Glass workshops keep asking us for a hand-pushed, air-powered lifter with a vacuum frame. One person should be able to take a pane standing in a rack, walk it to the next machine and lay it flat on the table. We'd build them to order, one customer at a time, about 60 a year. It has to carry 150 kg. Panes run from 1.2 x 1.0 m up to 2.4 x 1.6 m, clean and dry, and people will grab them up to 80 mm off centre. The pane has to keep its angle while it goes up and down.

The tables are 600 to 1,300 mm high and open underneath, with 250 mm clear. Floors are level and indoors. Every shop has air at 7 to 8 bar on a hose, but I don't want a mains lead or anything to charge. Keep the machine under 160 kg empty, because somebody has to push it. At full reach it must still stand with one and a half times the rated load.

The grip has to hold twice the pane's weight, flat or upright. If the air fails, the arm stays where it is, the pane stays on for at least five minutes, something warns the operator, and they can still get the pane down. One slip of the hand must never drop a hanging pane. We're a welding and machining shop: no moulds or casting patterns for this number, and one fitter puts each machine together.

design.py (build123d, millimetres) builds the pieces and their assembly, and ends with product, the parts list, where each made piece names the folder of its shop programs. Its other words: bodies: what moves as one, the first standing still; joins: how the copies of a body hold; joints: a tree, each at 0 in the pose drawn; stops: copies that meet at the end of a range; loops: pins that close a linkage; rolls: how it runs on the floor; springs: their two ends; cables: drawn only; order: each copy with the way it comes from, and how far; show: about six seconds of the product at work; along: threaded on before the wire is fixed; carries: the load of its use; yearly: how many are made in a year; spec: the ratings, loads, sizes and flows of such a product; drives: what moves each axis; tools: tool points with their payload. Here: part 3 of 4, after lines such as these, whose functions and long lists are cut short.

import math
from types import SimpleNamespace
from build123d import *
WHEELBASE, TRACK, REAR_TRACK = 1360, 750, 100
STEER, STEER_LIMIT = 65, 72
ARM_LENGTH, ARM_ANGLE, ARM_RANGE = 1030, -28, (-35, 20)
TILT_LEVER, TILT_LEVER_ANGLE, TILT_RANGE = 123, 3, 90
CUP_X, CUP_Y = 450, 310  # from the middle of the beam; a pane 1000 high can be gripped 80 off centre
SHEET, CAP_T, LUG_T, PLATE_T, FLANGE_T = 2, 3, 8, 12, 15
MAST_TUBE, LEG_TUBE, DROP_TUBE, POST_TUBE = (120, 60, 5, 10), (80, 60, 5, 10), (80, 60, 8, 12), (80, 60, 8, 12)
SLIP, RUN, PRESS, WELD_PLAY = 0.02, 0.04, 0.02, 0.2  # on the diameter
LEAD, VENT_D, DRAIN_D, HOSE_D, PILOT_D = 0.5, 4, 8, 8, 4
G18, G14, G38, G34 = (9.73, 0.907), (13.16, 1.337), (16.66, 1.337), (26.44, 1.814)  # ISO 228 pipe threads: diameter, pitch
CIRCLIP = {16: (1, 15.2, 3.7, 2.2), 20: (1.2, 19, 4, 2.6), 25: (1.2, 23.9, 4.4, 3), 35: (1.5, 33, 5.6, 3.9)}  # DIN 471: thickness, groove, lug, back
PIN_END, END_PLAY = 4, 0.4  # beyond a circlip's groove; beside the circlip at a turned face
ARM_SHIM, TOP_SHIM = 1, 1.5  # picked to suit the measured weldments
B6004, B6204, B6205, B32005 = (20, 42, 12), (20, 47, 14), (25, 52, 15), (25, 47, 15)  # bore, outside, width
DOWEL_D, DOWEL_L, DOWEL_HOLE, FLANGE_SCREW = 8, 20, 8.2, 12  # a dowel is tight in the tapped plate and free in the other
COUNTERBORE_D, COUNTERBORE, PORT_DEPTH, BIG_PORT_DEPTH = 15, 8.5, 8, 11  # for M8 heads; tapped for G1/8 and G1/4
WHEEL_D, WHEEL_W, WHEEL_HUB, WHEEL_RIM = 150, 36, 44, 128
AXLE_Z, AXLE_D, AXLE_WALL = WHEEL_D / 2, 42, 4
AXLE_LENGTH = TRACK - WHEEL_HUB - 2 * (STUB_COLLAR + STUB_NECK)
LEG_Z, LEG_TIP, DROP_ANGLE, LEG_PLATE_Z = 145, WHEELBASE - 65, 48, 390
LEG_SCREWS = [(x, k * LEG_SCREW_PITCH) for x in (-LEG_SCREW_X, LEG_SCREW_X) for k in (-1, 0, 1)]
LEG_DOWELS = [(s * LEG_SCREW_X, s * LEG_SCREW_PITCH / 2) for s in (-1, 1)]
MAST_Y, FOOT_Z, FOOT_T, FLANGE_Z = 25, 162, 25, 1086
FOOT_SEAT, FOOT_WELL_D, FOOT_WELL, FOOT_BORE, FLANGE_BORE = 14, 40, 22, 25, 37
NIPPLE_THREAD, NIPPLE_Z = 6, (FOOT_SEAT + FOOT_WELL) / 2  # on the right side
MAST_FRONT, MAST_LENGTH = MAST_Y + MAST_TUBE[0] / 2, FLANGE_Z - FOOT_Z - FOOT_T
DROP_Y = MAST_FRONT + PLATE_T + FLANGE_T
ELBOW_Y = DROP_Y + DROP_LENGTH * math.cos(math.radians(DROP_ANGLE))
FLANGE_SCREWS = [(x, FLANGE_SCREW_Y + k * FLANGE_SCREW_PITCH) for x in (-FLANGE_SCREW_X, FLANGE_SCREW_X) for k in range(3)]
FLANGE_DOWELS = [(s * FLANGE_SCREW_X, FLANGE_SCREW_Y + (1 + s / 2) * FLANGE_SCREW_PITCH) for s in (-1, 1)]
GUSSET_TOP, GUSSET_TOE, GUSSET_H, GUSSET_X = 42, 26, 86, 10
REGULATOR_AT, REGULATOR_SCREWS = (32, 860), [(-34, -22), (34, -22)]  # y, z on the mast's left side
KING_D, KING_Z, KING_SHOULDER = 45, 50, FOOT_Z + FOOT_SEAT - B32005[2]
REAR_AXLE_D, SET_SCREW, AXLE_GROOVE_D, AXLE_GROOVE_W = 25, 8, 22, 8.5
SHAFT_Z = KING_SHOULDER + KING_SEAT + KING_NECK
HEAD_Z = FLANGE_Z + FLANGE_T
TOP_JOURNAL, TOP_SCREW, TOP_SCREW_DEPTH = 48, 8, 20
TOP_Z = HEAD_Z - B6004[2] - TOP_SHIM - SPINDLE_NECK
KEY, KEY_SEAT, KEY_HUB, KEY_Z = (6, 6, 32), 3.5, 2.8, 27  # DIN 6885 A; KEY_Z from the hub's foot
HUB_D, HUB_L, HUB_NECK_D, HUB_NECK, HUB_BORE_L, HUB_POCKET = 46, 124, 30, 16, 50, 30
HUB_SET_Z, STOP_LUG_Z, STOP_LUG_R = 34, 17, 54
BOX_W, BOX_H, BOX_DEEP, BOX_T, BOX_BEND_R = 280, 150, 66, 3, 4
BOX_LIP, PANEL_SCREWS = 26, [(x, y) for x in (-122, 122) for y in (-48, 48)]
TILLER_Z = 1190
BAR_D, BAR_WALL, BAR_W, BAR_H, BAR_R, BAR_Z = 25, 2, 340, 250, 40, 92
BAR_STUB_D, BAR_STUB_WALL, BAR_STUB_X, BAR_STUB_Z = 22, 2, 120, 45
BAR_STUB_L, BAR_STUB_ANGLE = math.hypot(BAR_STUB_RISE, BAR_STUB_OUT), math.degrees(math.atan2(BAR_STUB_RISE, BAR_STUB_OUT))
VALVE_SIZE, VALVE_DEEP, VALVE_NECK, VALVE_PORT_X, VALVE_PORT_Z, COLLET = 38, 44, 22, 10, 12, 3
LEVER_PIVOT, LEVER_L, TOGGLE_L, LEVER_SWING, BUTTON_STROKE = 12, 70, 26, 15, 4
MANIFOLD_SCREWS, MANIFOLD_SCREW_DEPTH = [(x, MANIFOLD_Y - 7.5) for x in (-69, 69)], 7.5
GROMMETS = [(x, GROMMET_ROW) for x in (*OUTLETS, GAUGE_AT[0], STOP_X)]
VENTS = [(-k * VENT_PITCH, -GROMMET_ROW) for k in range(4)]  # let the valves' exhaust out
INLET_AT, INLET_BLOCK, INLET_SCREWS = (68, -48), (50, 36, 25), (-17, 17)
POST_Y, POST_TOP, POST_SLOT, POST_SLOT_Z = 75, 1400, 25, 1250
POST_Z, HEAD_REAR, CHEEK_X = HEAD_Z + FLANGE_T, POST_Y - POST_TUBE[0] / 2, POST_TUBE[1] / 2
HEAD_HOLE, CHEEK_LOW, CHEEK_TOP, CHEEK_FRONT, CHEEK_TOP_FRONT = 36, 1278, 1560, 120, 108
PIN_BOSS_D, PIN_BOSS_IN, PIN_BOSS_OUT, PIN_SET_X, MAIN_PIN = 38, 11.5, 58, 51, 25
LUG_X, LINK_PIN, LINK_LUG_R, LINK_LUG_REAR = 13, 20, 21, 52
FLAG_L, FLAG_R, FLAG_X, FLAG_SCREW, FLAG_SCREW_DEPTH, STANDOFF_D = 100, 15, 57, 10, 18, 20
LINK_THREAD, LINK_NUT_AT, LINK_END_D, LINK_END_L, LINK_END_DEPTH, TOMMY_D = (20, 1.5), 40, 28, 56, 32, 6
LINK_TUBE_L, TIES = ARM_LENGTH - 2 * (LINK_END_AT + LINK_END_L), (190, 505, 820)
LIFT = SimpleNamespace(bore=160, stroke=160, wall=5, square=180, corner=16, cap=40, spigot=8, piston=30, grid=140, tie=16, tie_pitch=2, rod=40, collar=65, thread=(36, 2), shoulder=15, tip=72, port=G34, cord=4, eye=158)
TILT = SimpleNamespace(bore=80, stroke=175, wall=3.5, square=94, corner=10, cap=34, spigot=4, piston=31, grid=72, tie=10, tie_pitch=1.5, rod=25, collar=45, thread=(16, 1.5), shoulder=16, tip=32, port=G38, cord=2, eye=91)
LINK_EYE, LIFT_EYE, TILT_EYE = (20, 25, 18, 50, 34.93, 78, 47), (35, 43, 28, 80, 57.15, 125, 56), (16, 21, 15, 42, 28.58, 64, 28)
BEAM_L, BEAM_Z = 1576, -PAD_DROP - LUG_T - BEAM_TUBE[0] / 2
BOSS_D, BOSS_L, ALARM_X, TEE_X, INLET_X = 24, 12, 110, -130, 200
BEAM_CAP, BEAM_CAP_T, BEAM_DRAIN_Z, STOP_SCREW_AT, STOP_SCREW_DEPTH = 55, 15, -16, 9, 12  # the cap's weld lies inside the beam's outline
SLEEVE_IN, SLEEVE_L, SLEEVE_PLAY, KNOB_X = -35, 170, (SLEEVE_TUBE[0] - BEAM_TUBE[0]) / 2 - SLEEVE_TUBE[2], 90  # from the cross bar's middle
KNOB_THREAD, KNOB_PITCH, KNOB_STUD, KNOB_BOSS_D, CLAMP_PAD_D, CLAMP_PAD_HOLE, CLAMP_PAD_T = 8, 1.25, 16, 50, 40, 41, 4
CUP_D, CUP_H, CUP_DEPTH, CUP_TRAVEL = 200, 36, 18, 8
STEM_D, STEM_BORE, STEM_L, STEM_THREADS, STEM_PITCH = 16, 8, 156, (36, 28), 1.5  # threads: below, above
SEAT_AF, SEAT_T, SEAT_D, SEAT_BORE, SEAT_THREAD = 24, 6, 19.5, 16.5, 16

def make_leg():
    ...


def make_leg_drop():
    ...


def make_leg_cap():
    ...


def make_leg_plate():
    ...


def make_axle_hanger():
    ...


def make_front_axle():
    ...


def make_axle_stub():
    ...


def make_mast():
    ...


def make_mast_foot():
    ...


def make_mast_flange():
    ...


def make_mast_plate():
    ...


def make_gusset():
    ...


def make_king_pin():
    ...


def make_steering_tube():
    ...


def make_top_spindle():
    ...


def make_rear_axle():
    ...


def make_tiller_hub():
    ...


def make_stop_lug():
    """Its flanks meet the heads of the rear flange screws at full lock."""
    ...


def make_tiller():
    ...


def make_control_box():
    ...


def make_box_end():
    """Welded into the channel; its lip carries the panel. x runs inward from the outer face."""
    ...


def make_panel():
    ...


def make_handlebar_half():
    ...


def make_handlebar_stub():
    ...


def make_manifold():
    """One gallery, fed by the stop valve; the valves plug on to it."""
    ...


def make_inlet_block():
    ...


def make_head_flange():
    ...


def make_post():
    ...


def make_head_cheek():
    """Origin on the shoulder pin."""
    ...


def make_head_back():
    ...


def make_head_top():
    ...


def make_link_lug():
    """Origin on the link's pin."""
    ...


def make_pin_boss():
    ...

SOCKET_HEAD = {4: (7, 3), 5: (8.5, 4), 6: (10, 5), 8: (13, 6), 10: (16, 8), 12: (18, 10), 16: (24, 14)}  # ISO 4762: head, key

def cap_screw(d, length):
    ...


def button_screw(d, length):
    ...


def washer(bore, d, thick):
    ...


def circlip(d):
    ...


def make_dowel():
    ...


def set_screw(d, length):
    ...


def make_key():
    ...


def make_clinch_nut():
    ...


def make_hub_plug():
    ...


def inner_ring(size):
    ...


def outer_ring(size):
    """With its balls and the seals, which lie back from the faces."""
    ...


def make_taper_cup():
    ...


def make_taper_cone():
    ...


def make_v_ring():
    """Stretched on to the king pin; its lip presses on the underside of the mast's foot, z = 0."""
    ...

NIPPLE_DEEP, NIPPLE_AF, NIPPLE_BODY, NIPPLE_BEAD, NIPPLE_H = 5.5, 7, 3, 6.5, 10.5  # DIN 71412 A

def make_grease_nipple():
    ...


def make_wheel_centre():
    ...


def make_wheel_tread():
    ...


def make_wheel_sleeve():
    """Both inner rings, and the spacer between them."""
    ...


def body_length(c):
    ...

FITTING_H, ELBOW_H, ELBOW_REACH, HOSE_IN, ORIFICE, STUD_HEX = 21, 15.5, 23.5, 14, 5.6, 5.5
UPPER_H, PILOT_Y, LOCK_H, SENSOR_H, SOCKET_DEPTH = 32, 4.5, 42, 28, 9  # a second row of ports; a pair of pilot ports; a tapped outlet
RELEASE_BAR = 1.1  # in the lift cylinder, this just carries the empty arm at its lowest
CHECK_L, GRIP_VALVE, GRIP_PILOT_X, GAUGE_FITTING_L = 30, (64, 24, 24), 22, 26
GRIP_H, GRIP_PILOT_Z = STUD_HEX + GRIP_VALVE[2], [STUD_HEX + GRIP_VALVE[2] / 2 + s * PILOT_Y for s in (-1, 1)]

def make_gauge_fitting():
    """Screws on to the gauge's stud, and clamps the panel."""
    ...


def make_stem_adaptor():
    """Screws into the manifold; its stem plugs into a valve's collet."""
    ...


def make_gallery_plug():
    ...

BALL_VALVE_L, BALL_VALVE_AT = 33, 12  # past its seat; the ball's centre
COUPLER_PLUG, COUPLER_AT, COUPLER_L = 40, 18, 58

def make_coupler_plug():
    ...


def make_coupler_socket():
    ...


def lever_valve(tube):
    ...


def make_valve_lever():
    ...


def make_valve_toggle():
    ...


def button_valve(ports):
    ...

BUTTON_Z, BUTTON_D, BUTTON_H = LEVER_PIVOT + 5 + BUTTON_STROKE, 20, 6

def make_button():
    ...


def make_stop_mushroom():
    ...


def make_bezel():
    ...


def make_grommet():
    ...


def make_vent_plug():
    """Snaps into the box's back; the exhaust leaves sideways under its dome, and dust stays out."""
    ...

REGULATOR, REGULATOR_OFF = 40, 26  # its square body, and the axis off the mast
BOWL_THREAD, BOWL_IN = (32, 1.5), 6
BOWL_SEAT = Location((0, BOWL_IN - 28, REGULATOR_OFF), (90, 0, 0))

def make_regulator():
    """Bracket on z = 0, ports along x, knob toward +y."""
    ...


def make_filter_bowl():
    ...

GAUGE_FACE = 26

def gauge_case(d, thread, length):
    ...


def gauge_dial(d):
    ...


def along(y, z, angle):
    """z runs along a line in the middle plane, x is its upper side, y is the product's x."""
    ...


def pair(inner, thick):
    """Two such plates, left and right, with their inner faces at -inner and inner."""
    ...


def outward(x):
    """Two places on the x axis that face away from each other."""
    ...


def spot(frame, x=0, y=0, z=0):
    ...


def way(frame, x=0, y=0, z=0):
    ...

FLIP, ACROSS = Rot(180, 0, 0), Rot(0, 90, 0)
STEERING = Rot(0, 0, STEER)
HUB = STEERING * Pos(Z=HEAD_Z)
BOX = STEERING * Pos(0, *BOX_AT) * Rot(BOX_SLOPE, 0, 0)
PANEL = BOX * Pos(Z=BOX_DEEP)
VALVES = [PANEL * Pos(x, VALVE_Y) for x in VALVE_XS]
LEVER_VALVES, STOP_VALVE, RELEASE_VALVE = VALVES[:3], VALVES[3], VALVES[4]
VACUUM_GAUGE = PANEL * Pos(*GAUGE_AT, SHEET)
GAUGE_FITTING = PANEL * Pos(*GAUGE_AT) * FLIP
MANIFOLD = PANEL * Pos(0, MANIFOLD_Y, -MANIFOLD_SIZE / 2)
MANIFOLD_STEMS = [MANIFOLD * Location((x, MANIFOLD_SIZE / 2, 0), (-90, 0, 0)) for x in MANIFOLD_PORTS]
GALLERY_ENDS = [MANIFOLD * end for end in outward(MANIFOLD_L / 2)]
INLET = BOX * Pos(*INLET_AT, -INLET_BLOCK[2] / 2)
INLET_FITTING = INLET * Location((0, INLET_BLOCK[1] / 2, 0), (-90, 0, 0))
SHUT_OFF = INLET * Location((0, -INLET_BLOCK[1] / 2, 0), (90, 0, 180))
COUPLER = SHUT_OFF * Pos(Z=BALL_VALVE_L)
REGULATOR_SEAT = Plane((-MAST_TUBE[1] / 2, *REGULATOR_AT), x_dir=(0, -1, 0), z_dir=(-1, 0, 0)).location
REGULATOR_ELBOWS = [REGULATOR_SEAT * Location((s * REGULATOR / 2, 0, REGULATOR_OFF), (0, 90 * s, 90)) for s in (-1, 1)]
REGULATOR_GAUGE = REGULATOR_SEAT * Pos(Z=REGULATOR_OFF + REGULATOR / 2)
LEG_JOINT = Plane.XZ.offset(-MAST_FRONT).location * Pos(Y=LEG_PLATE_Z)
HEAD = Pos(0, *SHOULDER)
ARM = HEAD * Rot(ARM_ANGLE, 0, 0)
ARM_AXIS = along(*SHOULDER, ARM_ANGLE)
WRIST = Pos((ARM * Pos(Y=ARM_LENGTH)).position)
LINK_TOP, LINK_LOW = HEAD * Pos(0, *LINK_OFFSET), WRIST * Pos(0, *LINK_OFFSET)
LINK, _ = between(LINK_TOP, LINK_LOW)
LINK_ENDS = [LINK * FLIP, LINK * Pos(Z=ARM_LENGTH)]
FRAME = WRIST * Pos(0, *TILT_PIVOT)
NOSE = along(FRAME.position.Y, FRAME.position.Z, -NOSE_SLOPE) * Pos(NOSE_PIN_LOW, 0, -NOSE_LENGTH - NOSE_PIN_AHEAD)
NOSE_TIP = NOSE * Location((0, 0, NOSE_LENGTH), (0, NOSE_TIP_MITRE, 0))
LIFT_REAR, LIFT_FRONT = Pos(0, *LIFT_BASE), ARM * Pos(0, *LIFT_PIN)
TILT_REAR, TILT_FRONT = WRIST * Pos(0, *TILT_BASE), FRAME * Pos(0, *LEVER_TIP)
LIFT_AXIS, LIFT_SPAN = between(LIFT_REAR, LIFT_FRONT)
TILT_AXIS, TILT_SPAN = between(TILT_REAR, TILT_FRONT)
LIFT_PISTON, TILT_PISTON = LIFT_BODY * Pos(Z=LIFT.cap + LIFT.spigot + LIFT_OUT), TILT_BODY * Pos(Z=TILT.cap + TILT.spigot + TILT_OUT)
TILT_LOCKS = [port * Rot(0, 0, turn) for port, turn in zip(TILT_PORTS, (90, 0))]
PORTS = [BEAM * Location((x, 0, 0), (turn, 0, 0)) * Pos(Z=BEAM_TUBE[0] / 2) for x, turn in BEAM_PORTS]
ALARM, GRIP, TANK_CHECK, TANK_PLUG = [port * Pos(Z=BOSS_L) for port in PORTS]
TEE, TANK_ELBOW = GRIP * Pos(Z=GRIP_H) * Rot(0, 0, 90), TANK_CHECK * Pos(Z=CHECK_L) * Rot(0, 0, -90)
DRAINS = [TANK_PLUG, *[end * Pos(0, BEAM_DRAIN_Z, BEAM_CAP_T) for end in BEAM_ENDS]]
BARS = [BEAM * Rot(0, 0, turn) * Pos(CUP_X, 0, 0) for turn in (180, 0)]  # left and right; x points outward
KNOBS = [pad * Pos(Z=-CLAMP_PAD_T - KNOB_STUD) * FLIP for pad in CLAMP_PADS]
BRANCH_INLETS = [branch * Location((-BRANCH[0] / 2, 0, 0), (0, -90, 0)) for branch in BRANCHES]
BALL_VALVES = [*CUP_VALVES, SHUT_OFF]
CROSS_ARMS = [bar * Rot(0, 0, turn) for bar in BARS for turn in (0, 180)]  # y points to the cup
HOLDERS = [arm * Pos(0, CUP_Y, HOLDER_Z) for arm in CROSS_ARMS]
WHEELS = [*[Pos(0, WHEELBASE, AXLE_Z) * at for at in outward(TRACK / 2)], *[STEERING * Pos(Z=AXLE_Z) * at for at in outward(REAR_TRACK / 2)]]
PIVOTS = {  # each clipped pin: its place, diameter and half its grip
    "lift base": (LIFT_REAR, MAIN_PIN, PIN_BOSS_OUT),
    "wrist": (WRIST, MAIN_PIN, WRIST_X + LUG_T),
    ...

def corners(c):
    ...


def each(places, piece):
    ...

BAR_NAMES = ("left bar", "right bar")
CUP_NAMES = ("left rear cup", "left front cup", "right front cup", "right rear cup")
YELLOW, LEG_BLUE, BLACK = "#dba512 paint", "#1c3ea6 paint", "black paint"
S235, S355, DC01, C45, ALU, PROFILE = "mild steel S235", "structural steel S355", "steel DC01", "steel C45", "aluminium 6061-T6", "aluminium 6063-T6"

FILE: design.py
STAINLESS, BRASS = "stainless steel 304", "brass C360"


def made(material, finish, *names):
    return {name: {"folder": name.lower().replace(" ", "_"), "material": material, "finish": finish} for name in names}


def bought(title, material, finish, grams, *threads, **more):
    return {"bought": title, "material": material, "finish": finish, "grams": grams, **({"threads": list(threads)} if threads else {}), **more}


def thread(male, size, start, end, **more):
    as_point = lambda at: list(at) if isinstance(at, (tuple, list)) else [0, 0, at]
    return {"male": male, "d": size[0], "pitch": size[1], "from": as_point(start), "to": as_point(end), **more}


def cylinder_unit(name, c, grams):
    title = f"short-series tie-rod air cylinder {c.bore} x {c.stroke}, body {body_length(c)} long, rod end to order, double-acting, cushioned, {round(0.7 * math.pi * c.bore**2 / 4)} N at 7 bar, 10 bar at most"
    port = thread(False, c.port, (c.square / 2, 0, c.cap / 2), (c.square / 2 - 0.6 * c.port[0], 0, c.cap / 2))
    mounts = [thread(False, (c.tie, c.tie_pitch), spot(at), spot(at, z=c.cap)) for at in corners(c)]
    tie = thread(True, (c.tie, c.tie_pitch), c.cap / 2 - body_length(c), c.cap - body_length(c))
    shoulder = body_length(c) - c.cap - c.spigot + c.shoulder
    kinds = {
        "cap": ("aluminium", BLACK, port, *mounts), "head": ("aluminium", BLACK, port), "gland": ("bronze", "bronze"), "barrel": ("aluminium", "polished aluminium"), "tie rod": ("steel", "zinc steel", tie),
        "seal": ("rubber NBR", "black rubber"), "piston": ("aluminium", "aluminium"), "rod": ("chromed steel C45", "chrome", thread(True, c.thread, shoulder, shoulder + c.tip)),
    }
    return {f"{name} {kind}": bought(title, material, finish, weight, *threads) for (kind, (material, finish, *threads)), weight in zip(kinds.items(), grams)}


def unit(title, **parts):
    return {name.replace("_", " "): bought(title, *part) for name, part in parts.items()}


def push_in(title, size, grams, finish="nickel"):
    return bought(f"push-in {title}, 8 mm tube, 10 bar", "brass", finish, grams, thread(True, size, 0, -6))

def pieces():
    stem, fine, neck = (STEM_D, STEM_PITCH), LINK_THREAD, (VALVE_NECK, 1)
    collar = thread(True, neck, SHEET, LEVER_PIVOT)
    table = {
        **made(S355, LEG_BLUE, "Leg", "Leg drop", "Front axle", "Axle stub", "Leg plate"),
        **made(S235, LEG_BLUE, "Leg cap", "Axle hanger"),
        **made(S355, YELLOW, "Mast", "Mast flange", "Head flange", "Post", "Head cheek", "Arm", "Arm lug", "Nose", "Nose ear", "Wrist cheek", "Wrist bridge", "Wrist lug", "Tilt lever", "Link lug", "Link tube", "Link end right", "Link end left"),
        **made(S355, YELLOW, "Tiller hub", "Pin boss", "Shoulder boss", "Wrist boss", "Nose boss", "Flag post", "Mast plate", "Head top", "Stop lug", "Control box"),
        **made(S235, YELLOW, "Mast foot", "Gusset", "Tiller", "Handlebar half", "Handlebar stub", "Head back", "Arm cap", "Nose cap", "Pin flag", "Tilt pad", "Eye spacer", "Lift shim"),
        **made(DC01, YELLOW, "Box end", "Panel", "Ejector guard"),
        **made(S355, BLACK, "King pin", "Steering tube", "Top spindle", "Cylinder foot", "Cylinder tongue"),
        **made(C45, "blackened steel", "Bearing housing", "Rear axle"),
        **made(C45, "blackened steel", "Shoulder pin", "Wrist pin", "Lift base pin", "Lift rod pin", "Link pin", "Tilt pin", "Tilt base pin", "Tilt rod pin"),
        **made(S355, "zinc steel", "Clamp pad"),
        **made(PROFILE, "anodised aluminium", "Slider", "Cross arm"),
        **made(ALU, "anodised aluminium", "Beam", "Beam cap", "Beam lug", "Cross cap", "Port boss", "Knob boss", "Branch block", "Cup holder", "Manifold", "Inlet block"),
        **made(STAINLESS, "stainless steel", "Cup stem"),
        **made(BRASS, "nickel", "Spring seat"),
        **made("spring steel", "zinc steel", "Cup spring"),
        **{name: {"bought": size, "finish": "blackened steel"} for name, size in {
            "Leg screw": "ISO4762 M12x25", "Flange screw": "ISO4762 M12x30", "Hub screw": "ISO4762 M8x20", "Housing screw": "ISO4762 M8x16", "Foot screw": "ISO4762 M16x30", "Beam screw": "ISO4762 M10x25",
            "Holder screw": "ISO4762 M8x35", "Stop screw": "ISO4762 M6x10", "Inlet screw": "ISO4762 M5x12", "Valve screw": "ISO4762 M4x20", "Set screw": "ISO4026 M8x10", "Pin screw": "ISO4026 M6x6", "Flag screw": "ISO7380 M10x20"}.items()},
        **{name: {"bought": size} for name, size in {
            "Regulator screw": "ISO7380 M5x8", "Manifold screw": "ISO7380 M5x8", "Panel screw": "ISO7380 M5x8", "Ejector screw": "ISO7380 M5x30", "Clinch nut": "CLINCH M5", "Dowel": "ISO2338 8x20",
            "Link nut right": "ISO4035 M20x1.5", "Tilt rod nut": "ISO4035 M16x1.5", "Stem nut": "ISO4035 M16x1.5",
            "Top bearing outer": "BEARING 6004", "Top bearing inner": "BEARING 6004", "Arm bearing outer": "BEARING 6205", "Arm bearing inner": "BEARING 6205"}.items()},
        "Link nut left": bought("thin nut M20 x 1.5, left-hand", "steel", "zinc steel", 36, thread(False, fine, 0, 10, hand="left")),
        "Lift rod nut": bought("thin nut M36 x 2", "steel", "zinc steel", 220, thread(False, LIFT.thread, 0, 18)),
        "Hub washer": bought("washer DIN 440 R, 9 x 28 x 3", "steel", "zinc steel", 13),
        "Top shim": bought(f"shim ring 20 x 28 x {TOP_SHIM}, steel, DIN 988", "steel", "steel", 3.5),
        "Arm shim": bought(f"shim ring 25 x 35 x {ARM_SHIM}, steel, DIN 988", "steel", "steel", 3.7),
        "Key": bought("parallel key DIN6885 A 6 x 6 x 32, steel C45", C45, "bright steel", 8.7),
        **{name: bought(f"shaft circlip DIN 471 {d} x {CIRCLIP[d][0]}, groove {CIRCLIP[d][1]} x {CIRCLIP[d][0] + 0.1:.1f}", "spring steel", "blackened spring steel", grams)
           for name, d, grams in (("Wheel clip", 20, 1.3), ("Circlip 16", 16, 0.8), ("Circlip 20", 20, 1.3), ("Circlip 25", 25, 1.8), ("Circlip 35", 35, 4))},
        "Hub plug": bought("ribbed hole plug 30", "LDPE", "black plastic", 3),
        "Cable tie": bought("nylon cable tie, 4.8 wide, 220 N", "pa66", "natural white nylon", 1.4),
        "Grommet": bought("push-in rubber grommet, 12 mm hole, 8 mm bore, 16 mm flange", "rubber", "black rubber", 1),
        "Vent plug": bought("snap-in vent plug, 12 mm hole, 16 mm dome", "pa66", "black plastic", 1.5),
        "Star knob": bought("star knob 40, M8x16 stud, DIN 6336", "pa6, glass-filled", "black plastic", 30, thread(True, (KNOB_THREAD, KNOB_PITCH), 0, -KNOB_STUD)),
        "Tilt bush": bought("flanged sintered bush 20 x 26 x 20, flange 32 x 3", "sintered bronze, oil-soaked", "bronze", 34),
        "Wrist bush": bought("flanged composite bush 25 x 28 x 21.5, flange 35, 70 kN", "mild steel strip with sintered bronze and PTFE lining", "tin-plated steel", 24),
        "V-ring": bought("V-ring seal V-45A, nitrile", "rubber NBR", "black rubber", 4),
        "Grease nipple": bought("grease nipple M6, DIN 71412 A, straight", "zinc steel", "zinc steel", 3.1, thread(True, (NIPPLE_THREAD, 1), -NIPPLE_DEEP, 0)),
        "Tongue bush": bought("wrapped bush 25 x 28 x 20, steel-backed bronze and PTFE", "bronze", "bronze", 19),
        "Guide bush": bought("flanged plain bush 16 x 18 x 17, flange 24, plastic", "filled pa6 with solid lubricant", "dark grey plastic", 1.6),
        **unit("taper roller bearing 32005, 25 x 47 x 15", Taper_cup=("bearing steel 100Cr6", "ground steel", 36), Taper_cone=("bearing steel 100Cr6", "ground steel", 74)),
        **unit("polyurethane wheel 150 x 36, bore 20, ball-bearing, cast iron, 400 kg", Wheel_centre=("cast iron", BLACK, 1190), Wheel_tread=("polyurethane", "black", 195), Wheel_bearing=("bearing steel", "black", 70), Wheel_sleeve=("bearing steel", "steel", 112)),
        **cylinder_unit("Lift", LIFT, (2600, 2700, 70, 1440, 455, 7, 1300, 3200)),
        **cylinder_unit("Tilt", TILT, (800, 680, 37, 530, 175, 1.5, 350, 1120)),
        **unit("female rod end M36 x 2, ISO 8139, bore 35, 150 kN", Lift_eye=("steel", "zinc steel", 1340, thread(False, LIFT.thread, -LIFT_EYE[5], LIFT_EYE[6] - LIFT_EYE[5])), Lift_ball=("bearing steel", "chrome", 375)),
        **unit("female rod end M16 x 1.5, ISO 8139, bore 16, 28.5 kN", Tilt_eye=("steel", "zinc steel", 180, thread(False, TILT.thread, -TILT_EYE[5], TILT_EYE[6] - TILT_EYE[5])), Tilt_ball=("bearing steel", "chrome", 53)),
        **{f"Link {part} {hand}": bought(f"male rod end ISO 12240-4 K, M20 x 1.5 {hand}-hand, bore 20, 42.5 kN", *rest) for hand in ("right", "left")
           for part, *rest in (("eye", "steel", "zinc steel", 246, thread(True, fine, -LINK_EYE[5], LINK_EYE[6] - LINK_EYE[5], hand=hand)), ("ball", "bearing steel", "chrome", 94))},
        **unit("filter-regulator G1/4, 0.5 to 8.5 bar, with bracket", Regulator=("aluminium", BLACK, 220, *[thread(False, G14, (s * REGULATOR / 2, 0, REGULATOR_OFF), (s * (REGULATOR / 2 - 9), 0, REGULATOR_OFF)) for s in (-1, 1)],
               thread(False, G18, REGULATOR_OFF + REGULATOR / 2, REGULATOR_OFF + REGULATOR / 2 - 8), thread(False, BOWL_THREAD, spot(BOWL_SEAT), spot(BOWL_SEAT, z=BOWL_IN))),
               Filter_bowl=("PC", "clear", 15, thread(True, BOWL_THREAD, 0, BOWL_IN))),
        **unit("Bourdon pressure gauge, 40 mm, 0 to 10 bar, G1/8 rear stud", Pressure_gauge=("steel", BLACK, 60, thread(True, G18, 0, -7)), Pressure_dial=("aluminium", "white paint", 1.5)),
        **unit("Bourdon vacuum gauge, 50 mm, -1 to 0 bar, G1/4 rear stud", Vacuum_gauge=("steel", BLACK, 90, thread(True, G14, 0, -BIG_PORT_DEPTH)), Vacuum_dial=("aluminium", "white paint", 2.4)),
        **unit("5/3 hand lever valve, exhaust centre, spring-centred, 8 mm push-in, 10 bar", Motion_valve=("aluminium", "aluminium", 170, collar), Motion_lever=("steel", "black plastic", 25)),
        **unit("5/3 toggle valve, exhaust centre, spring-centred, 8 mm push-in inlet, 4 mm outlets, 10 bar", Vacuum_valve=("aluminium", "aluminium", 170, collar), Vacuum_lever=("steel", "black plastic", 15)),
        **unit("3/2 emergency stop valve, latching mushroom head, 8 mm push-in, 10 bar", Stop_valve=("aluminium", "aluminium", 160, collar), Stop_button=("PA6", "red plastic", 4)),
        "Stop mushroom": bought("mushroom head 40 for a 22 mm stop valve", "PA6", "red plastic", 14),
        **unit("3/2 push-button valve, spring return, 4 mm push-in, 10 bar", Release_valve=("aluminium", "aluminium", 160, collar), Release_button=("PA6", "green plastic", 5)),
        "Bezel": bought("panel ring nut M22 x 1", "brass", "chrome", 17, thread(False, neck, 0, 7)),
        **unit("brass ball valve G1/4 male and female, bore 8, T handle, 15 bar", Ball_valve=("brass", "nickel", 62, thread(True, G14, 0, -9), thread(False, G14, BALL_VALVE_L, BALL_VALVE_L - 9)), Ball_valve_handle=("aluminium", "aluminium", 7)),
        **unit("quick coupling DN 7.2, G1/4 plug and hose socket, 16 bar", Coupler_plug=("steel", "nickel", 28, thread(True, G14, 0, -8)), Coupler_socket=("steel", "blackened steel", 105)),
        "Lock valve": bought("screw-in pilot-operated check valve G3/8, 4:1, with two-way throttle and hand override, 8 mm push-in, 4 mm pilot in and out, 10 bar", "aluminium", "black anodised aluminium", 60, thread(True, G38, 0, -8)),
        "Lift lock valve": bought("screw-in pilot-operated check valve G3/8, 4:1, with throttle and hand override, 8 mm push-in and pilot, 10 bar", "aluminium", "black anodised aluminium", 60, thread(True, G38, 0, -8)),
        "Load sensor": bought(f"adjustable pneumatic threshold valve G3/8 male and female, set to open below {RELEASE_BAR} bar, 4 mm push-in, 10 bar", "brass", "nickel", 85, thread(True, G38, 0, -8), thread(False, G38, SENSOR_H, SENSOR_H - SOCKET_DEPTH)),
        "Breather": bought("sintered breather G3/4 with exhaust throttle", "brass", "brass", 50, thread(True, G34, 0, -12)),
        "Lift throttle": bought("in-line one-way throttle, 8 mm push-in, 10 bar", "PBT", "black plastic", 30),
        "Tilt limiter": bought("in-line pressure regulator with return check, set to 3 bar, 8 mm push-in, 10 bar", "PBT", "black plastic", 45),
        "Check valve": bought("vacuum non-return valve G1/4 male and female, opens at 2 kPa", "brass", "nickel", 38, thread(True, G14, 0, -8), thread(False, G14, CHECK_L, CHECK_L - SOCKET_DEPTH)),
        "Grip valve": bought("3/2 vacuum valve G1/4 male and female, double air pilot, detented, with vent filter", "aluminium", "aluminium", 110, thread(True, G14, 0, -8), thread(False, G14, GRIP_H, GRIP_H - SOCKET_DEPTH)),
        "Vacuum alarm": bought("self-contained low-vacuum alarm G1/4, with its own cell, sounds under -60 kPa, 95 dB", "ABS", "light grey plastic", 95, thread(True, G14, 0, -7)),
        "Ejector": bought("vacuum ejector with check valve, filter, gauge port and silencer, -85 kPa, 65 l/min", "aluminium", "aluminium", 140),
        "Fitting": push_in("fitting G1/4, straight", G14, 22), "Small fitting": push_in("fitting G1/8, straight", G18, 16), "Tee": push_in("branch tee G1/4", G14, 28, "red plastic"),
        "Elbow": push_in("elbow G1/4, swivelling", G14, 22, "black plastic"), "Stem elbow": push_in("elbow G1/8, swivelling", G18, 17), "Stem adaptor": push_in("stem adaptor G1/8", G18, 11),
        "Twin elbow": bought("push-in twin elbow G1/4, swivelling, 8 mm tube, 10 bar", "brass", "black plastic", 40, thread(True, G14, 0, -8)),
        "Gauge fitting": bought("push-in fitting G1/4 female, 4 mm tube", "brass", "nickel", 20, thread(False, G14, 0, BIG_PORT_DEPTH)),
        "Reducer": bought("reducing bush G3/4 to G3/8", "brass", "nickel", 66, thread(True, G34, 0, -12), thread(False, G38, STUD_HEX, STUD_HEX - SOCKET_DEPTH)),
        "Gallery plug": bought("screw plug G1/8 with seal", "brass", "nickel", 6, thread(True, G18, 0, -6)),
        "Drain plug": bought("hexagon screw plug G1/4 with seal", "brass", "nickel", 19, thread(True, G14, 0, -8)),
        **unit("vacuum suction plate 200, flat, nitrile, M16 x 1.5 female, 1880 N at -60 kPa", Cup_plate=("aluminium", BLACK, 720, thread(False, stem, CUP_H, CUP_H - CUP_DEPTH - 3)), Cup_lip=("rubber NBR", "black rubber", 260)),
    }
    table["Cup stem"]["threads"] = [thread(True, stem, 0, STEM_THREADS[0]), thread(True, stem, STEM_L - STEM_THREADS[1], STEM_L), thread(False, G18, STEM_L, STEM_L - PORT_DEPTH)]
    for hand in ("right", "left"):
        table[f"Link end {hand}"]["threads"] = [thread(False, fine, 0, -LINK_END_DEPTH, hand=hand)]
    table["Spring seat"]["threads"] = [thread(False, stem, 0, SEAT_THREAD)]
    return table


# ---------------------------------------------------------------- What moves, what holds, and the order of assembly
X, Y, Z = [1, 0, 0], [0, 1, 0], [0, 0, 1]
LEFT, BACK, BELOW = [-1, 0, 0], [0, -1, 0], [0, 0, -1]
SIDES = (LEFT, X)
WHEEL_NAMES = ("left wheel", "right wheel", "rear left wheel", "rear right wheel")
LEVER_NAMES, KNOB_NAMES = ("lift lever", "tilt lever", "vacuum lever"), ("left knob", "right knob")
HANDLE_NAMES = (*[f"{cup} valve" for cup in CUP_NAMES], "shut-off")
PIN_NAMES = {"lift base": "Lift base pin-1", "wrist": "Wrist pin-1", "link top": "Link pin-1", "link low": "Link pin-2", "tilt": "Tilt pin-1", "tilt base": "Tilt base pin-1", "tilt rod": "Tilt rod pin-1", "lift rod": "Lift rod pin-1"}


def one(*names):
    return [f"{name}-1" for name in names]


def some(name, first, last=None):
    """Copies first to last; with one number, that many from the first."""
    return [f"{name}-{k}" for k in (range(first, last + 1) if last else range(1, first + 1))]


def two(*names, k=0):
    """The k-th pair of each."""
    return [copy for name in names for copy in some(name, 2 * k + 1, 2 * k + 2)]


def nth(k, *names):
    return [f"{name}-{k + 1}" for name in names]


def pinned(pivot):
    """A pivot's pin and its two circlips."""
    d = PIVOTS[pivot][1]
    return [PIN_NAMES[pivot], *two(f"Circlip {d}", k=[name for name, (_, size, _) in PIVOTS.items() if size == d].index(pivot))]


def barrel(name):
    return [*one(*[f"{name} {part}" for part in ("cap", "head", "gland", "barrel")]), *some(f"{name} tie rod", 4), *two(f"{name} seal")]


def plunger(name):
    return [*one(f"{name} piston", f"{name} rod"), *two(f"{name} seal", k=1)]


def wheel(k):
    return [*nth(k, "Wheel centre", "Wheel tread"), *two("Wheel bearing", k=k)]


def bodies():
    return {
        "chassis": one("Mast"),
        "steering": [
            *one("King pin", "Steering tube", "Top spindle", "Rear axle", "V-ring", "Taper cone", "Top shim", "Top bearing inner", "Key", "Tiller hub", "Stop lug", "Hub washer", "Hub screw", "Hub plug", "Tiller", "Control box", "Panel"),
            *one("Vacuum valve", "Stop valve", "Release valve", "Manifold", "Vacuum gauge", "Vacuum dial", "Gauge fitting", "Inlet block", "Coupler plug", "Coupler socket"), *nth(4, "Ball valve", "Fitting"),
            *two("Set screw", "Box end", "Handlebar half", "Motion valve", "Gallery plug", "Manifold screw", "Inlet screw"), *two("Wheel sleeve", "Wheel clip", k=1),
            *some("Handlebar stub", 4), *some("Clinch nut", 4), *some("Panel screw", 4), *some("Grommet", len(GROMMETS)), *some("Vent plug", len(VENTS)), *some("Bezel", len(VALVES)), *some("Stem adaptor", len(MANIFOLD_STEMS))],
        **{name: wheel(k) for k, name in enumerate(WHEEL_NAMES)},
        "arm": [*one("Arm", "Shoulder boss", "Wrist boss", "Flag post", "Shoulder pin", "Lift ball"), *two("Arm cap", "Arm lug", "Pin flag", "Arm bearing inner", "Arm shim", "Lift shim", "Wrist bush"), *some("Flag screw", 4), *pinned("lift rod")],
        "link": [*one("Link tube", *[f"Link {part} {hand}" for part in ("end", "nut", "eye") for hand in ("right", "left")]), *some("Cable tie", len(TIES))],
        "lift barrel": [*barrel("Lift"), *one("Cylinder foot", "Cylinder tongue", "Tongue bush", "Reducer", "Load sensor", "Lift lock valve", "Breather"), *some("Foot screw", 4)],
        "lift rod": [*plunger("Lift"), *one("Lift rod nut", "Lift eye")],
        "wrist": [*one("Wrist bridge", "Nose", "Nose cap", "Nose boss", "Link ball left", "Tilt limiter"), *two("Wrist cheek", "Wrist lug", "Nose ear", "Tilt bush"), *two("Valve screw", k=1), *pinned("wrist"), *pinned("link low"), *pinned("tilt base")],
        "tilt barrel": [*barrel("Tilt"), *two("Lock valve")],
        "tilt rod": [*plunger("Tilt"), *one("Tilt rod nut", "Tilt eye")],
        "frame": [*one("Tilt pad", "Beam", "Vacuum alarm", "Grip valve", "Tee", "Check valve", "Tilt ball"), *two("Tilt lever", "Beam lug", "Beam cap", "Stop screw", "Eye spacer"), *some("Beam screw", 4), *some("Port boss", len(PORTS)), *some("Drain plug", len(DRAINS)), "Elbow-2", *pinned("tilt"), *pinned("tilt rod")],
        **{name: [*nth(k, "Slider", "Knob boss", "Clamp pad", "Branch block", "Small fitting"), *two("Cross arm", "Cross cap", "Cup holder", "Ball valve", "Fitting", k=k),
                  *[copy for cup in (2 * k, 2 * k + 1) for copy in two("Holder screw", "Guide bush", "Cup spring", k=cup)]] for k, name in enumerate(BAR_NAMES)},
        **{name: nth(k, "Star knob") for k, name in enumerate(KNOB_NAMES)},
        **{name: [*nth(k, "Cup stem", "Stem nut", "Stem elbow", "Cup plate", "Cup lip"), *two("Spring seat", k=k)] for k, name in enumerate(CUP_NAMES)},
        **{name: [lever] for name, lever in zip(LEVER_NAMES, (*two("Motion lever"), "Vacuum lever-1"))},
        "stop button": one("Stop button", "Stop mushroom"),
        "release button": one("Release button"),
        **{name: nth(k, "Ball valve handle") for k, name in enumerate(HANDLE_NAMES)},
    }


def joined(kind, base, *others):
    return [[other, base, kind] for other in others]


def joins():
    """Steel is MIG welded, the box and the aluminium frame TIG welded; post, mast and leg drop are butt welded through their whole wall.
    Screws on moving parts get thread locker; cup stems and pipe threads get sealant."""
    return [
        *joined("weld", "Leg-1", *one("Leg drop", "Leg cap"), *two("Axle hanger")), *joined("weld", "Leg drop-1", "Leg plate-1"), *joined("weld", "Front axle-1", *two("Axle hanger", "Axle stub")),
        *joined("weld", "Mast-1", *one("Mast foot", "Mast flange", "Mast plate"), *two("Gusset")), *joined("weld", "Mast flange-1", *two("Gusset")),
        *joined("weld", "Steering tube-1", *one("King pin", "Top spindle")), *joined("weld", "Tiller-1", *one("Tiller hub", "Control box")), *joined("weld", "Tiller hub-1", "Stop lug-1"), *joined("weld", "Control box-1", *two("Box end"), *some("Handlebar stub", 4)),
        *joined("weld", "Handlebar half-1", "Handlebar half-2", *some("Handlebar stub", 2, 3)), *joined("weld", "Handlebar half-2", "Handlebar stub-1", "Handlebar stub-4"),
        *joined("weld", "Post-1", *one("Head flange", "Head back"), *two("Head cheek")), *joined("weld", "Head top-1", *two("Head cheek", "Link lug")), *joined("weld", "Head back-1", *two("Head cheek")),
        *joined("weld", "Arm-1", *one("Shoulder boss", "Wrist boss", "Flag post"), *two("Arm cap", "Arm lug")), *joined("weld", "Link tube-1", *one("Link end right", "Link end left")), *joined("weld", "Cylinder foot-1", "Cylinder tongue-1"),
        *joined("weld", "Wrist bridge-1", *two("Wrist cheek", "Wrist lug")), *joined("weld", "Nose-1", "Nose cap-1", *two("Wrist cheek", "Nose ear")), *joined("weld", "Nose boss-1", *two("Nose ear")), *joined("weld", "Tilt pad-1", *two("Tilt lever")),
        *joined("weld", "Beam-1", *two("Beam cap", "Beam lug"), *some("Port boss", len(PORTS))),
        *[join for k in (0, 1) for join in (
            [*nth(k, "Pin boss", "Head cheek"), "weld"], *joined("weld", f"Slider-{k + 1}", *nth(k, "Knob boss", "Branch block"), *two("Cross arm", k=k)), [*nth(k, "Arm bearing outer", "Bearing housing"), "press"],
            [*nth(k, "Lift shim", "Arm lug"), "weld"], [*nth(k, "Eye spacer", "Tilt lever"), "weld"], *joined("press", f"Box end-{k + 1}", *two("Clinch nut", k=k)))],
        *[join for k in range(4) for join in ([*nth(k, "Cross cap", "Cross arm"), "weld"], *joined("press", f"Cup holder-{k + 1}", *two("Guide bush", k=k)))],
        *[[*nth(k, "Cup lip", "Cup plate"), "glue"] for k in range(4)],  # the cup's maker vulcanises the lip on
        *joined("press", "Leg plate-1", *two("Dowel")), *joined("press", "Mast flange-1", "Top bearing outer-1", *two("Dowel", k=1)), *joined("press", "Mast foot-1", "Taper cup-1"),
        *joined("press", "King pin-1", *one("Taper cone", "V-ring")), *joined("press", "Tiller hub-1", "Hub plug-1"), *joined("press", "Wrist boss-1", *two("Wrist bush")),
        *[[*one(f"{name} gland", f"{name} head"), "press"] for name in ("Lift", "Tilt")],
        *joined("press", "Cylinder tongue-1", "Tongue bush-1"), *joined("press", "Nose boss-1", *two("Tilt bush")), *joined("tie", "Link tube-1", *some("Cable tie", len(TIES))),
        [*one("Coupler socket", "Coupler plug"), "snap"],  # balls under a sliding sleeve latch it
        [*one("Stop mushroom", "Stop button"), "press"],  # it comes with the valve, and is taken off to pass the panel
        *joined("snap", "Control box-1", *some("Grommet", len(GROMMETS)), *some("Vent plug", len(VENTS))),
        *[join for pivot in PIVOTS for join in joined("snap", *pinned(pivot))],
        *[[f"Wheel clip-{k + 1}", axle, "snap"] for k, axle in enumerate((*two("Axle stub"), "Rear axle-1", "Rear axle-1"))],
    ]


def joint(name, kind, on, frame, axis=X, moves=None, **more):
    return {"name": name, "type": kind, "on": on, "moves": moves or name, "at": spot(frame), "axis": axis, **more}


BAR_IN, BAR_OUT = INLET_X + BOSS_D / 2 - CUP_X - SLEEVE_IN, (BEAM_L - SOCKET_HEAD[6][0]) / 2 + STOP_SCREW_AT - CUP_X - SLEEVE_IN - SLEEVE_L
LIFT_RANGE, STEER_RANGE = [angle - ARM_ANGLE for angle in ARM_RANGE], [-STEER_LIMIT - STEER, STEER_LIMIT - STEER]
KNOB_LOOSE, KNOB_OFF = 360, 12 * 360


def joints():
    return [
        joint("steer", "hinge", "chassis", HUB, Z, "steering", range=STEER_RANGE, holds_by="hand"),
        *[joint(name, "hinge", "chassis" if k < 2 else "steering", WHEELS[k], X if k < 2 else way(STEERING, 1)) for k, name in enumerate(WHEEL_NAMES)],
        joint("lift", "hinge", "chassis", HEAD, moves="arm", range=LIFT_RANGE),
        joint("level", "hinge", "arm", WRIST, moves="wrist"),
        joint("link", "hinge", "chassis", LINK_TOP),
        joint("lift swing", "hinge", "chassis", LIFT_REAR, moves="lift barrel"),
        joint("lift stroke", "slide", "lift barrel", LIFT_PISTON, way(LIFT_AXIS, z=1), "lift rod"),
        joint("tilt", "hinge", "wrist", FRAME, moves="frame", range=[0, TILT_RANGE]),
        joint("tilt swing", "hinge", "wrist", TILT_REAR, moves="tilt barrel"),
        joint("tilt stroke", "slide", "tilt barrel", TILT_PISTON, way(TILT_AXIS, z=1), "tilt rod"),
        *[joint(name, "slide", "frame", BARS[k], SIDES[k], range=[BAR_IN, BAR_OUT], holds_by=[f"Clamp pad-{k + 1}", "Beam-1"], after={KNOB_NAMES[k]: KNOB_LOOSE}) for k, name in enumerate(BAR_NAMES)],
        *[joint(name, "screw", BAR_NAMES[k], KNOBS[k], BELOW, pitch=KNOB_PITCH, range=[0, KNOB_OFF], comes_out=True) for k, name in enumerate(KNOB_NAMES)],
        *[joint(name, "slide", BAR_NAMES[k // 2], HOLDERS[k], Z, range=[-CUP_TRAVEL, CUP_TRAVEL]) for k, name in enumerate(CUP_NAMES)],
        # Springs inside the valves centre the three levers and return the release button
        *[joint(name, "hinge", "steering", valve * Pos(Z=LEVER_PIVOT), way(valve, 1), range=[-LEVER_SWING, LEVER_SWING], holds_by="hand") for name, valve in zip(LEVER_NAMES, LEVER_VALVES)],
        joint("stop button", "slide", "steering", STOP_VALVE, way(PANEL, z=-1), range=[0, BUTTON_STROKE], holds_by=one("Stop button", "Stop valve")),
        joint("release button", "slide", "steering", RELEASE_VALVE, way(PANEL, z=-1), range=[0, BUTTON_STROKE], holds_by="hand"),
        *[joint(name, "hinge", (*BAR_NAMES, "steering")[k // 2], valve * Pos(Z=BALL_VALVE_AT), way(valve, 1), range=[0, 90], holds_by=nth(k, "Ball valve handle", "Ball valve")) for k, (name, valve) in enumerate(zip(HANDLE_NAMES, BALL_VALVES))],
    ]


def stops():
    return [
        *[{"joint": "steer", "at": at, "between": ["Stop lug-1", screw]} for at, screw in zip(STEER_RANGE, ("Flange screw-1", "Flange screw-4"))],
        *[{"joint": name, "at": at, "between": [f"Slider-{k + 1}", stop]} for k, name in enumerate(BAR_NAMES) for at, stop in ((BAR_IN, f"Port boss-{4 - k}"), (BAR_OUT, f"Stop screw-{k + 1}"))],
        *[{"joint": name, "at": at, "between": nth(2 * k + end, "Spring seat", "Guide bush")} for k, name in enumerate(CUP_NAMES) for end, at in enumerate((CUP_TRAVEL, -CUP_TRAVEL))],
    ]


def put(copies, source=None, travel=50):
    step = {"put": [copies] if isinstance(copies, str) else list(copies)}
    return {**step, "from": source, "travel": travel} if source else step


def put_each(copies, frames, travel=50, z=1):
    """Each comes in along the z axis of its own frame."""
    return [put(copy, way(frame, z=z), travel) for copy, frame in zip(copies, frames)]


def put_sides(copies, travel=50):
    return [put(copy, source, travel) for copy, source in zip(copies, SIDES)]


def group(name, *steps):
    return {"group": name, "steps": list(steps)}


def put_pin(pivot):
    pin, *rings = pinned(pivot)
    return [put(pin, LEFT, 2 * PIVOTS[pivot][2] + 30), *put_sides(rings, 12)]


def put_wheels(first):
    return [step for k in (first, first + 1) for step in (put([*wheel(k), f"Wheel sleeve-{k + 1}"], way(WHEELS[k], z=1), 70), put(f"Wheel clip-{k + 1}", way(WHEELS[k], z=1), 12))]


def cross_bar(k):
    bar, cups = BAR_NAMES[k], (2 * k, 2 * k + 1)
    steps = [put(f"Slider-{k + 1}"), put(f"Knob boss-{k + 1}", BELOW), put(f"Branch block-{k + 1}", Z)]
    steps += [put(copy, way(CROSS_ARMS[n], y=1)) for n in cups for copy in nth(n, "Cross arm", "Cross cap")]
    steps += [{"put": nth(k, "Clamp pad"), "path": [[0, 0, 15], [80 * v for v in SIDES[k]]]}, put(nth(k, "Small fitting"), way(BRANCH_INLETS[k], z=1), 12)]
    for n in cups:
        out, (low, high) = way(CROSS_ARMS[n], y=1), (nth(2 * n + end, "Guide bush", "Cup spring", "Spring seat") for end in (0, 1))
        steps += [
            put(nth(n, "Ball valve", "Ball valve handle"), out, 15), put(nth(n, "Fitting"), out, 12),
            put(nth(n, "Cup holder"), out), put(two("Holder screw", k=n), out), put(low[0], BELOW, 25), put(high[0], Z, 25),
            group(CUP_NAMES[n], put(nth(n, "Cup stem")), put(low[2], BELOW), put(nth(n, "Cup plate", "Cup lip"), BELOW), put(low[1], Z, STEM_L)), put(f"@{CUP_NAMES[n]}", BELOW, STEM_L),
            put(high[1], Z, 70), put(high[2], Z), put(nth(n, "Stem nut"), Z, 20), put(nth(n, "Stem elbow"), Z, 15)]
    return [group(bar, *steps), put(f"@{bar}", SIDES[k], BEAM_L / 2 - CUP_X + SLEEVE_L), put(f"Star knob-{k + 1}", BELOW, 30), put(f"Stop screw-{k + 1}", Z, 15)]


def cylinder(name, axis):
    ahead = way(axis, z=1)
    return [put([*barrel(name), *plunger(name)]), put(f"{name} rod nut-1", ahead, 90), put(one(f"{name} eye", f"{name} ball"), ahead, 70)]


def order():
    front, behind, up_link = way(BOX, z=1), way(BOX, z=-1), way(LINK, z=-1)
    return [
        # Trolley
        put("Mast-1"), put("Mast foot-1", BELOW), put("Mast flange-1", Z), put("Mast plate-1", Y), put(two("Gusset"), Y), put("Grease nipple-1", X, 12),
        group("steering shaft", put("Steering tube-1"), put("King pin-1", BELOW), put("Top spindle-1", Z), put("Rear axle-1", way(STEERING, 1), 130), put("Set screw-1", BELOW, 20), put("V-ring-1", Z, HEAD_Z),
              put(one("Taper cup", "Taper cone"), Z, HEAD_Z)),  # the fitter presses the cup into the foot beforehand
        put("@steering shaft", BELOW, HEAD_Z), put("Top shim-1", Z, 70), put(one("Top bearing outer", "Top bearing inner"), Z, 70), put("Key-1", way(STEERING, -1), 10), *put_wheels(2),
        group("leg", put("Leg-1"), put("Leg drop-1", BACK), put("Leg plate-1", BACK), put("Leg cap-1", Y), *put_sides(two("Axle hanger")), put("Front axle-1", X, AXLE_LENGTH), *put_sides(two("Axle stub")), put(two("Dowel"), BACK, 25), *put_wheels(0)),
        put("@leg", Y), put(some("Leg screw", len(LEG_SCREWS)), BACK, 30), put(two("Dowel", k=1), Z, 25),
        put(one("Regulator", "Filter bowl"), LEFT), put(two("Regulator screw"), LEFT, 12), put(one("Pressure gauge", "Pressure dial"), LEFT, 15), *put_each(one("Elbow", "Twin elbow"), REGULATOR_ELBOWS, 12),
        # Head
        group("head", put("Post-1"), put("Head flange-1", BELOW), *put_sides(two("Head cheek")), put("Head back-1", BACK), put("Head top-1", Z), put(two("Link lug"), Z), *put_sides(two("Pin boss"))),
        put("@head", Z, 70), put(some("Flange screw", len(FLANGE_SCREWS)), Z, 30),
        put("Ejector-1", BACK), put("Ejector guard-1", BACK), put(two("Ejector screw"), BACK, 35), put("Lift throttle-1", LEFT), put(two("Valve screw"), LEFT, 25),
        # Lift cylinder and arm
        group("cylinder foot", put("Cylinder foot-1"), put("Cylinder tongue-1", way(LIFT_AXIS, z=-1)), put("Tongue bush-1", X, 30)),
        group("lift cylinder", *cylinder("Lift", LIFT_AXIS), put("@cylinder foot", way(LIFT_AXIS, z=-1)), put(some("Foot screw", 4), way(LIFT_AXIS, z=-1), 35),
              *[put(copy, X, 20) for copy in one("Reducer", "Load sensor", "Lift lock valve", "Breather")]),
        put("@lift cylinder", way(LIFT_AXIS, z=1), 120), *put_pin("lift base"), put(two("Pin screw"), BACK, 12),
        group("arm", put("Arm-1"), put(one("Shoulder boss", "Wrist boss", "Flag post"), X, 100), put("Arm cap-1", way(ARM_AXIS, z=-1)), put("Arm cap-2", way(ARM_AXIS, z=1)), *put_sides(two("Arm lug")),
              put(two("Lift shim"), BELOW, 70), *put_sides(two("Wrist bush"), 25), *put_sides(two("Arm shim"), 10)),
        put("@arm", Y, 150),
        *[step for k in (0, 1) for step in (
            group(f"housing {k + 1}", put(nth(k, "Bearing housing")), put(nth(k, "Arm bearing outer", "Arm bearing inner"), SIDES[1 - k], 25)), put(f"@housing {k + 1}", SIDES[k], 30), put(some("Housing screw", 4 * k + 1, 4 * k + 4), SIDES[k], 25))],
        put("Shoulder pin-1", LEFT, 2 * FLAG_X + 10), *put_sides(two("Pin flag")), *put_sides([two("Flag screw", k=k) for k in (0, 1)], 25), *put_pin("lift rod"),
        # Handlebar and controls
        group("valve bank", put("Manifold-1"), *put_each(two("Gallery plug"), GALLERY_ENDS, 12), *put_each(some("Stem adaptor", len(MANIFOLD_STEMS)), MANIFOLD_STEMS, 12),
              *[put(valve, way(BOX, y=1), 20) for valve in (nth(0, "Motion valve", "Motion lever"), nth(1, "Motion valve", "Motion lever"), one("Vacuum valve", "Vacuum lever"), one("Stop valve", "Stop button"))]),
        group("panel", put("Panel-1"), put("@valve bank", behind, LEVER_L + 30), put(two("Manifold screw"), front, 12), put(one("Release valve", "Release button"), behind, 40),
              put(some("Bezel", len(VALVES)), front, LEVER_L + 30), put("Stop mushroom-1", front, 10), put(one("Vacuum gauge", "Vacuum dial"), front, 15), put("Gauge fitting-1", behind, 15)),
        group("inlet", put("Inlet block-1"), put("Fitting-5", way(INLET_FITTING, z=1), 12), put(nth(4, "Ball valve", "Ball valve handle"), way(SHUT_OFF, z=1), 15), put(one("Coupler plug", "Coupler socket"), way(SHUT_OFF, z=1), 15)),
        group("handlebar", put("Tiller hub-1"), put(one("Tiller", "Stop lug"), way(STEERING, y=-1)), put("Control box-1", front), put(two("Box end"), front, BOX_DEEP + 10),
              put(two("Handlebar stub"), way(BOX, y=1)), put(two("Handlebar stub", k=1), way(BOX, y=-1)), put("Handlebar half-1", way(BOX, 1), BAR_W), put("Handlebar half-2", way(BOX, -1), BAR_W),
              *[{"put": two("Clinch nut", k=k), "path": [[4 * v for v in behind], [30 * v for v in way(BOX, 1 - 2 * k)], [30 * v for v in front]]} for k in (0, 1)],
              put(some("Grommet", len(GROMMETS)), behind, 10), put(some("Vent plug", len(VENTS)), behind, 10), put("@inlet", behind), put(two("Inlet screw"), front, 15)),
        put("@handlebar", Z, TOP_JOURNAL + 5), put("Hub washer-1", Z, HUB_L), put("Hub screw-1", Z, HUB_L), put("Set screw-2", way(STEERING, -1), 15), put("Hub plug-1", Z, 15),
        put("@panel", front, 100), put(some("Panel screw", 4), front, 15),
        # Wrist and link
        group("wrist", put("Nose-1"), put(two("Nose ear"), way(NOSE, -1)), put("Nose boss-1", X, 80), put("Nose cap-1", way(NOSE_TIP, z=1)), *put_sides(two("Wrist cheek")), put("Wrist bridge-1", Z), put(two("Wrist lug"), Z),
              *put_sides(two("Tilt bush"), 25), put("Tilt limiter-1", X), put(two("Valve screw", k=1), X, 25)),
        put("@wrist", way(ARM, y=1), 150), *put_pin("wrist"),
        group("link", put("Link tube-1"), put("Link end right-1", up_link), put("Link end left-1", way(LINK, z=1)),
              *[step for hand, end in zip(("right", "left"), LINK_ENDS) for step in (put(f"Link nut {hand}-1", way(end, z=1)), put(one(f"Link eye {hand}", f"Link ball {hand}"), way(end, z=1)))]),
        put("@link", Z, 70), *put_pin("link top"), *put_pin("link low"), {"put": some("Cable tie", len(TIES)), "in_place": "tied"},
        # Tilt and suction frame
        group("cradle", put("Tilt pad-1"), put(two("Tilt lever"), Z), put(two("Eye spacer"), Z)), put("@cradle", BELOW, 120), *put_pin("tilt"),
        group("tilt cylinder", *cylinder("Tilt", TILT_AXIS), *put_each(two("Lock valve"), TILT_LOCKS, 12)),
        put("@tilt cylinder", way(TILT_AXIS, 1), 90), *put_pin("tilt base"), *put_pin("tilt rod"),
        group("beam", put("Beam-1"), *put_sides(two("Beam cap")), put("Beam lug-1", BACK), put("Beam lug-2", Y), *put_each(some("Port boss", len(PORTS)), PORTS),
              *put_each([*one("Vacuum alarm", "Grip valve", "Tee", "Check valve"), "Elbow-2", *some("Drain plug", len(DRAINS))], (ALARM, GRIP, TEE, TANK_CHECK, TANK_ELBOW, *DRAINS), 12)),
        put("@beam", BELOW, 90), put(some("Beam screw", 4), Z, 30),
        *cross_bar(0), *cross_bar(1),
    ]


if __name__ == "__main__":
    assembly = Compound(children=[
        # Leg and front axle
        along(ELBOW_Y, LEG_Z, 0) * make_leg(),  # Leg-1
        along(DROP_Y, LEG_PLATE_Z, -DROP_ANGLE) * make_leg_drop(),  # Leg drop-1
        LEG_JOINT * Pos(Z=-PLATE_T - FLANGE_T) * make_leg_plate(),  # Leg plate-1
        along(LEG_TIP, LEG_Z, 0) * make_leg_cap(),  # Leg cap-1
        *each([Pos(0, WHEELBASE, AXLE_Z) * at for at in pair(LEG_TUBE[1] / 2, LUG_T)], make_axle_hanger()),  # Axle hanger
        Pos(-AXLE_LENGTH / 2, WHEELBASE, AXLE_Z) * ACROSS * Rot(0, 0, 90) * make_front_axle(),  # Front axle-1

        *each([Pos(0, WHEELBASE, AXLE_Z) * at for at in outward(AXLE_LENGTH / 2)], make_axle_stub()),  # Axle stub
        *each(WHEELS, make_wheel_centre()),  # Wheel centre
        *each(WHEELS, make_wheel_tread()),  # Wheel tread
        *each([wheel * Pos(Z=z) for wheel in WHEELS for z in (-WHEEL_HUB / 2, WHEEL_HUB / 2 - B6204[2])], outer_ring(B6204)),  # Wheel bearing
        *each(WHEELS, make_wheel_sleeve()),  # Wheel sleeve
        *each([wheel * Pos(Z=WHEEL_HUB / 2 + END_PLAY) for wheel in WHEELS], circlip(B6204[0])),  # Wheel clip
        *each([LEG_JOINT * Pos(*at) for at in LEG_SCREWS], cap_screw(FLANGE_SCREW, 25)),  # Leg screw
        *each([*[LEG_JOINT * Pos(*at, -PLATE_T - DOWEL_L / 2) for at in LEG_DOWELS], *[Pos(*at, HEAD_Z - DOWEL_L / 2) for at in FLANGE_DOWELS]], make_dowel()),  # Dowel
        # Mast
        Pos(0, MAST_Y, FOOT_Z + FOOT_T) * Rot(0, 0, 90) * make_mast(),  # Mast-1
        Pos(Z=FOOT_Z) * Rot(0, 180, 0) * make_mast_foot(),  # Mast foot-1
        Pos(MAST_TUBE[1] / 2, 0, FOOT_Z + NIPPLE_Z) * ACROSS * make_grease_nipple(),  # Grease nipple-1
        Pos(Z=HEAD_Z) * make_mast_flange(),  # Mast flange-1
        LEG_JOINT * Pos(Z=-PLATE_T) * make_mast_plate(),  # Mast plate-1
        *each([Pos(0, MAST_FRONT, FLANGE_Z) * at for at in pair(GUSSET_X, LUG_T)], make_gusset()),  # Gusset
        Pos(Z=FOOT_Z + FOOT_SEAT) * FLIP * make_taper_cup(),  # Taper cup-1
        Pos(Z=FOOT_Z + FOOT_SEAT) * FLIP * make_taper_cone(),  # Taper cone-1
        Pos(Z=HEAD_Z - B6004[2]) * outer_ring(B6004),  # Top bearing outer-1
        Pos(Z=HEAD_Z - B6004[2]) * inner_ring(B6004),  # Top bearing inner-1
        Pos(Z=HEAD_Z - B6004[2] - TOP_SHIM) * washer(B6004[0] + 0.06, 28, TOP_SHIM),  # Top shim-1
        REGULATOR_SEAT * make_regulator(),  # Regulator-1
        REGULATOR_SEAT * BOWL_SEAT * make_filter_bowl(),  # Filter bowl-1
        REGULATOR_GAUGE * gauge_case(40, G18, 7),  # Pressure gauge-1
        REGULATOR_GAUGE * Pos(Z=GAUGE_FACE) * gauge_dial(40),  # Pressure dial-1
        *each([REGULATOR_SEAT * Pos(*at, 2) for at in REGULATOR_SCREWS], button_screw(5, 8)),  # Regulator screw
        # Steering
        STEERING * Pos(Z=KING_Z) * make_king_pin(),  # King pin-1
        Pos(Z=FOOT_Z) * make_v_ring(),  # V-ring-1
        STEERING * Pos(Z=SHAFT_Z) * make_steering_tube(),  # Steering tube-1
        STEERING * Pos(Z=TOP_Z) * make_top_spindle(),  # Top spindle-1
        STEERING * Pos(Z=AXLE_Z) * ACROSS * make_rear_axle(),  # Rear axle-1
        *each([Pos(Z=AXLE_Z - AXLE_GROOVE_D / 2 - 10) * FLIP, HUB * Location((KEY_SEAT - KEY[1] - B6004[0] / 2 - 10, 0, HUB_SET_Z), (0, -90, 0))], set_screw(SET_SCREW, 10)),  # Set screw
        HUB * Location((KEY_SEAT - B6004[0] / 2, 0, KEY_Z), (0, -90, 0)) * make_key(),  # Key-1
        HUB * make_tiller_hub(),  # Tiller hub-1
        HUB * Pos(Z=STOP_LUG_Z) * make_stop_lug(),  # Stop lug-1
        HUB * Pos(Z=HUB_BORE_L) * washer(9, 28, 3),  # Hub washer-1
        HUB * Pos(Z=HUB_BORE_L + 3) * cap_screw(TOP_SCREW, 20),  # Hub screw-1
        HUB * Pos(Z=HUB_L) * make_hub_plug(),  # Hub plug-1
        STEERING * Plane((0, 0, TILLER_Z), x_dir=(0, 0, 1), z_dir=(0, -1, 0)).location * make_tiller(),  # Tiller-1
        # Control box and handlebar
        BOX * make_control_box(),  # Control box-1
        *each([BOX * Rot(0, 0, turn) * Pos(X=-BOX_W / 2) for turn in (0, 180)], make_box_end()),  # Box end
        *each([BOX * Pos(Z=BAR_Z) * Rot(0, 0, turn) for turn in (0, 180)], make_handlebar_half()),  # Handlebar half
        *each([BOX * Rot(0, 0, turn) * Pos(X=x) * along(BOX_H / 2, BAR_STUB_Z, BAR_STUB_ANGLE) for turn in (0, 180) for x in (-BAR_STUB_X, BAR_STUB_X)], make_handlebar_stub()),  # Handlebar stub
        *each([PANEL * Pos(*at, -SHEET) * FLIP for at in PANEL_SCREWS], make_clinch_nut()),  # Clinch nut
        *each([BOX * Pos(*at) for at in GROMMETS], make_grommet()),  # Grommet
        *each([BOX * Pos(*at) for at in VENTS], make_vent_plug()),  # Vent plug
        PANEL * make_panel(),  # Panel-1
        *each([PANEL * Pos(*at, SHEET) for at in PANEL_SCREWS], button_screw(5, 8)),  # Panel screw
        *each(LEVER_VALVES[:2], lever_valve(HOSE_D)),  # Motion valve
        *each([valve * Pos(Z=LEVER_PIVOT) for valve in LEVER_VALVES[:2]], make_valve_lever()),  # Motion lever
        LEVER_VALVES[2] * lever_valve(PILOT_D),  # Vacuum valve-1
        LEVER_VALVES[2] * Pos(Z=LEVER_PIVOT) * make_valve_toggle(),  # Vacuum lever-1
        STOP_VALVE * button_valve(((0, 1, HOSE_D), (0, -1, HOSE_D))),  # Stop valve-1
        STOP_VALVE * make_button(),  # Stop button-1
        STOP_VALVE * Pos(Z=BUTTON_Z) * make_stop_mushroom(),  # Stop mushroom-1
        RELEASE_VALVE * button_valve(((-VALVE_PORT_X, 1, PILOT_D), (VALVE_PORT_X, 1, PILOT_D))),  # Release valve-1
        RELEASE_VALVE * make_button(),  # Release button-1
        *each([valve * Pos(Z=SHEET) for valve in VALVES], make_bezel()),  # Bezel
        MANIFOLD * make_manifold(),  # Manifold-1
        *each(GALLERY_ENDS, make_gallery_plug()),  # Gallery plug
        *each([PANEL * Pos(*at, SHEET) for at in MANIFOLD_SCREWS], button_screw(5, 8)),  # Manifold screw
        *each(MANIFOLD_STEMS, make_stem_adaptor()),  # Stem adaptor
        VACUUM_GAUGE * gauge_case(50, G14, BIG_PORT_DEPTH),  # Vacuum gauge-1
        VACUUM_GAUGE * Pos(Z=GAUGE_FACE) * gauge_dial(50),  # Vacuum dial-1
        GAUGE_FITTING * make_gauge_fitting(),  # Gauge fitting-1
        INLET * make_inlet_block(),  # Inlet block-1
        *each([BOX * Pos(INLET_AT[0] + x, INLET_AT[1], BOX_T) for x in INLET_SCREWS], cap_screw(5, 12)),  # Inlet screw
        COUPLER * make_coupler_plug(),  # Coupler plug-1
        COUPLER * Pos(Z=COUPLER_AT) * make_coupler_socket(),  # Coupler socket-1
        # Head
        Pos(Z=HEAD_Z) * make_head_flange(),  # Head flange-1
        *each([Pos(*at, POST_Z) for at in FLANGE_SCREWS], cap_screw(FLANGE_SCREW, 2 * FLANGE_T)),  # Flange screw
        Pos(0, POST_Y, POST_Z) * Rot(0, 0, 90) * make_post(),  # Post-1
        *each([HEAD * at for at in pair(CHEEK_X, PLATE_T)], make_head_cheek()),  # Head cheek
        Plane.XZ.offset(-HEAD_REAR - LUG_T).location * Pos(Y=POST_TOP) * make_head_back(),  # Head back-1
        Pos(0, HEAD_REAR, CHEEK_TOP) * make_head_top(),  # Head top-1
        *each([LINK_TOP * at for at in pair(LUG_X, LUG_T)], make_link_lug()),  # Link lug
        *each([LIFT_REAR * at for at in outward((PIN_BOSS_IN + PIN_BOSS_OUT) / 2)], make_pin_boss()),  # Pin boss
        *each([LIFT_REAR * Location((s * PIN_SET_X, (RUN - MAIN_PIN) / 2 - 6, 0), (90, 0, 0)) for s in (-1, 1)], set_screw(6, 6)),  # Pin screw
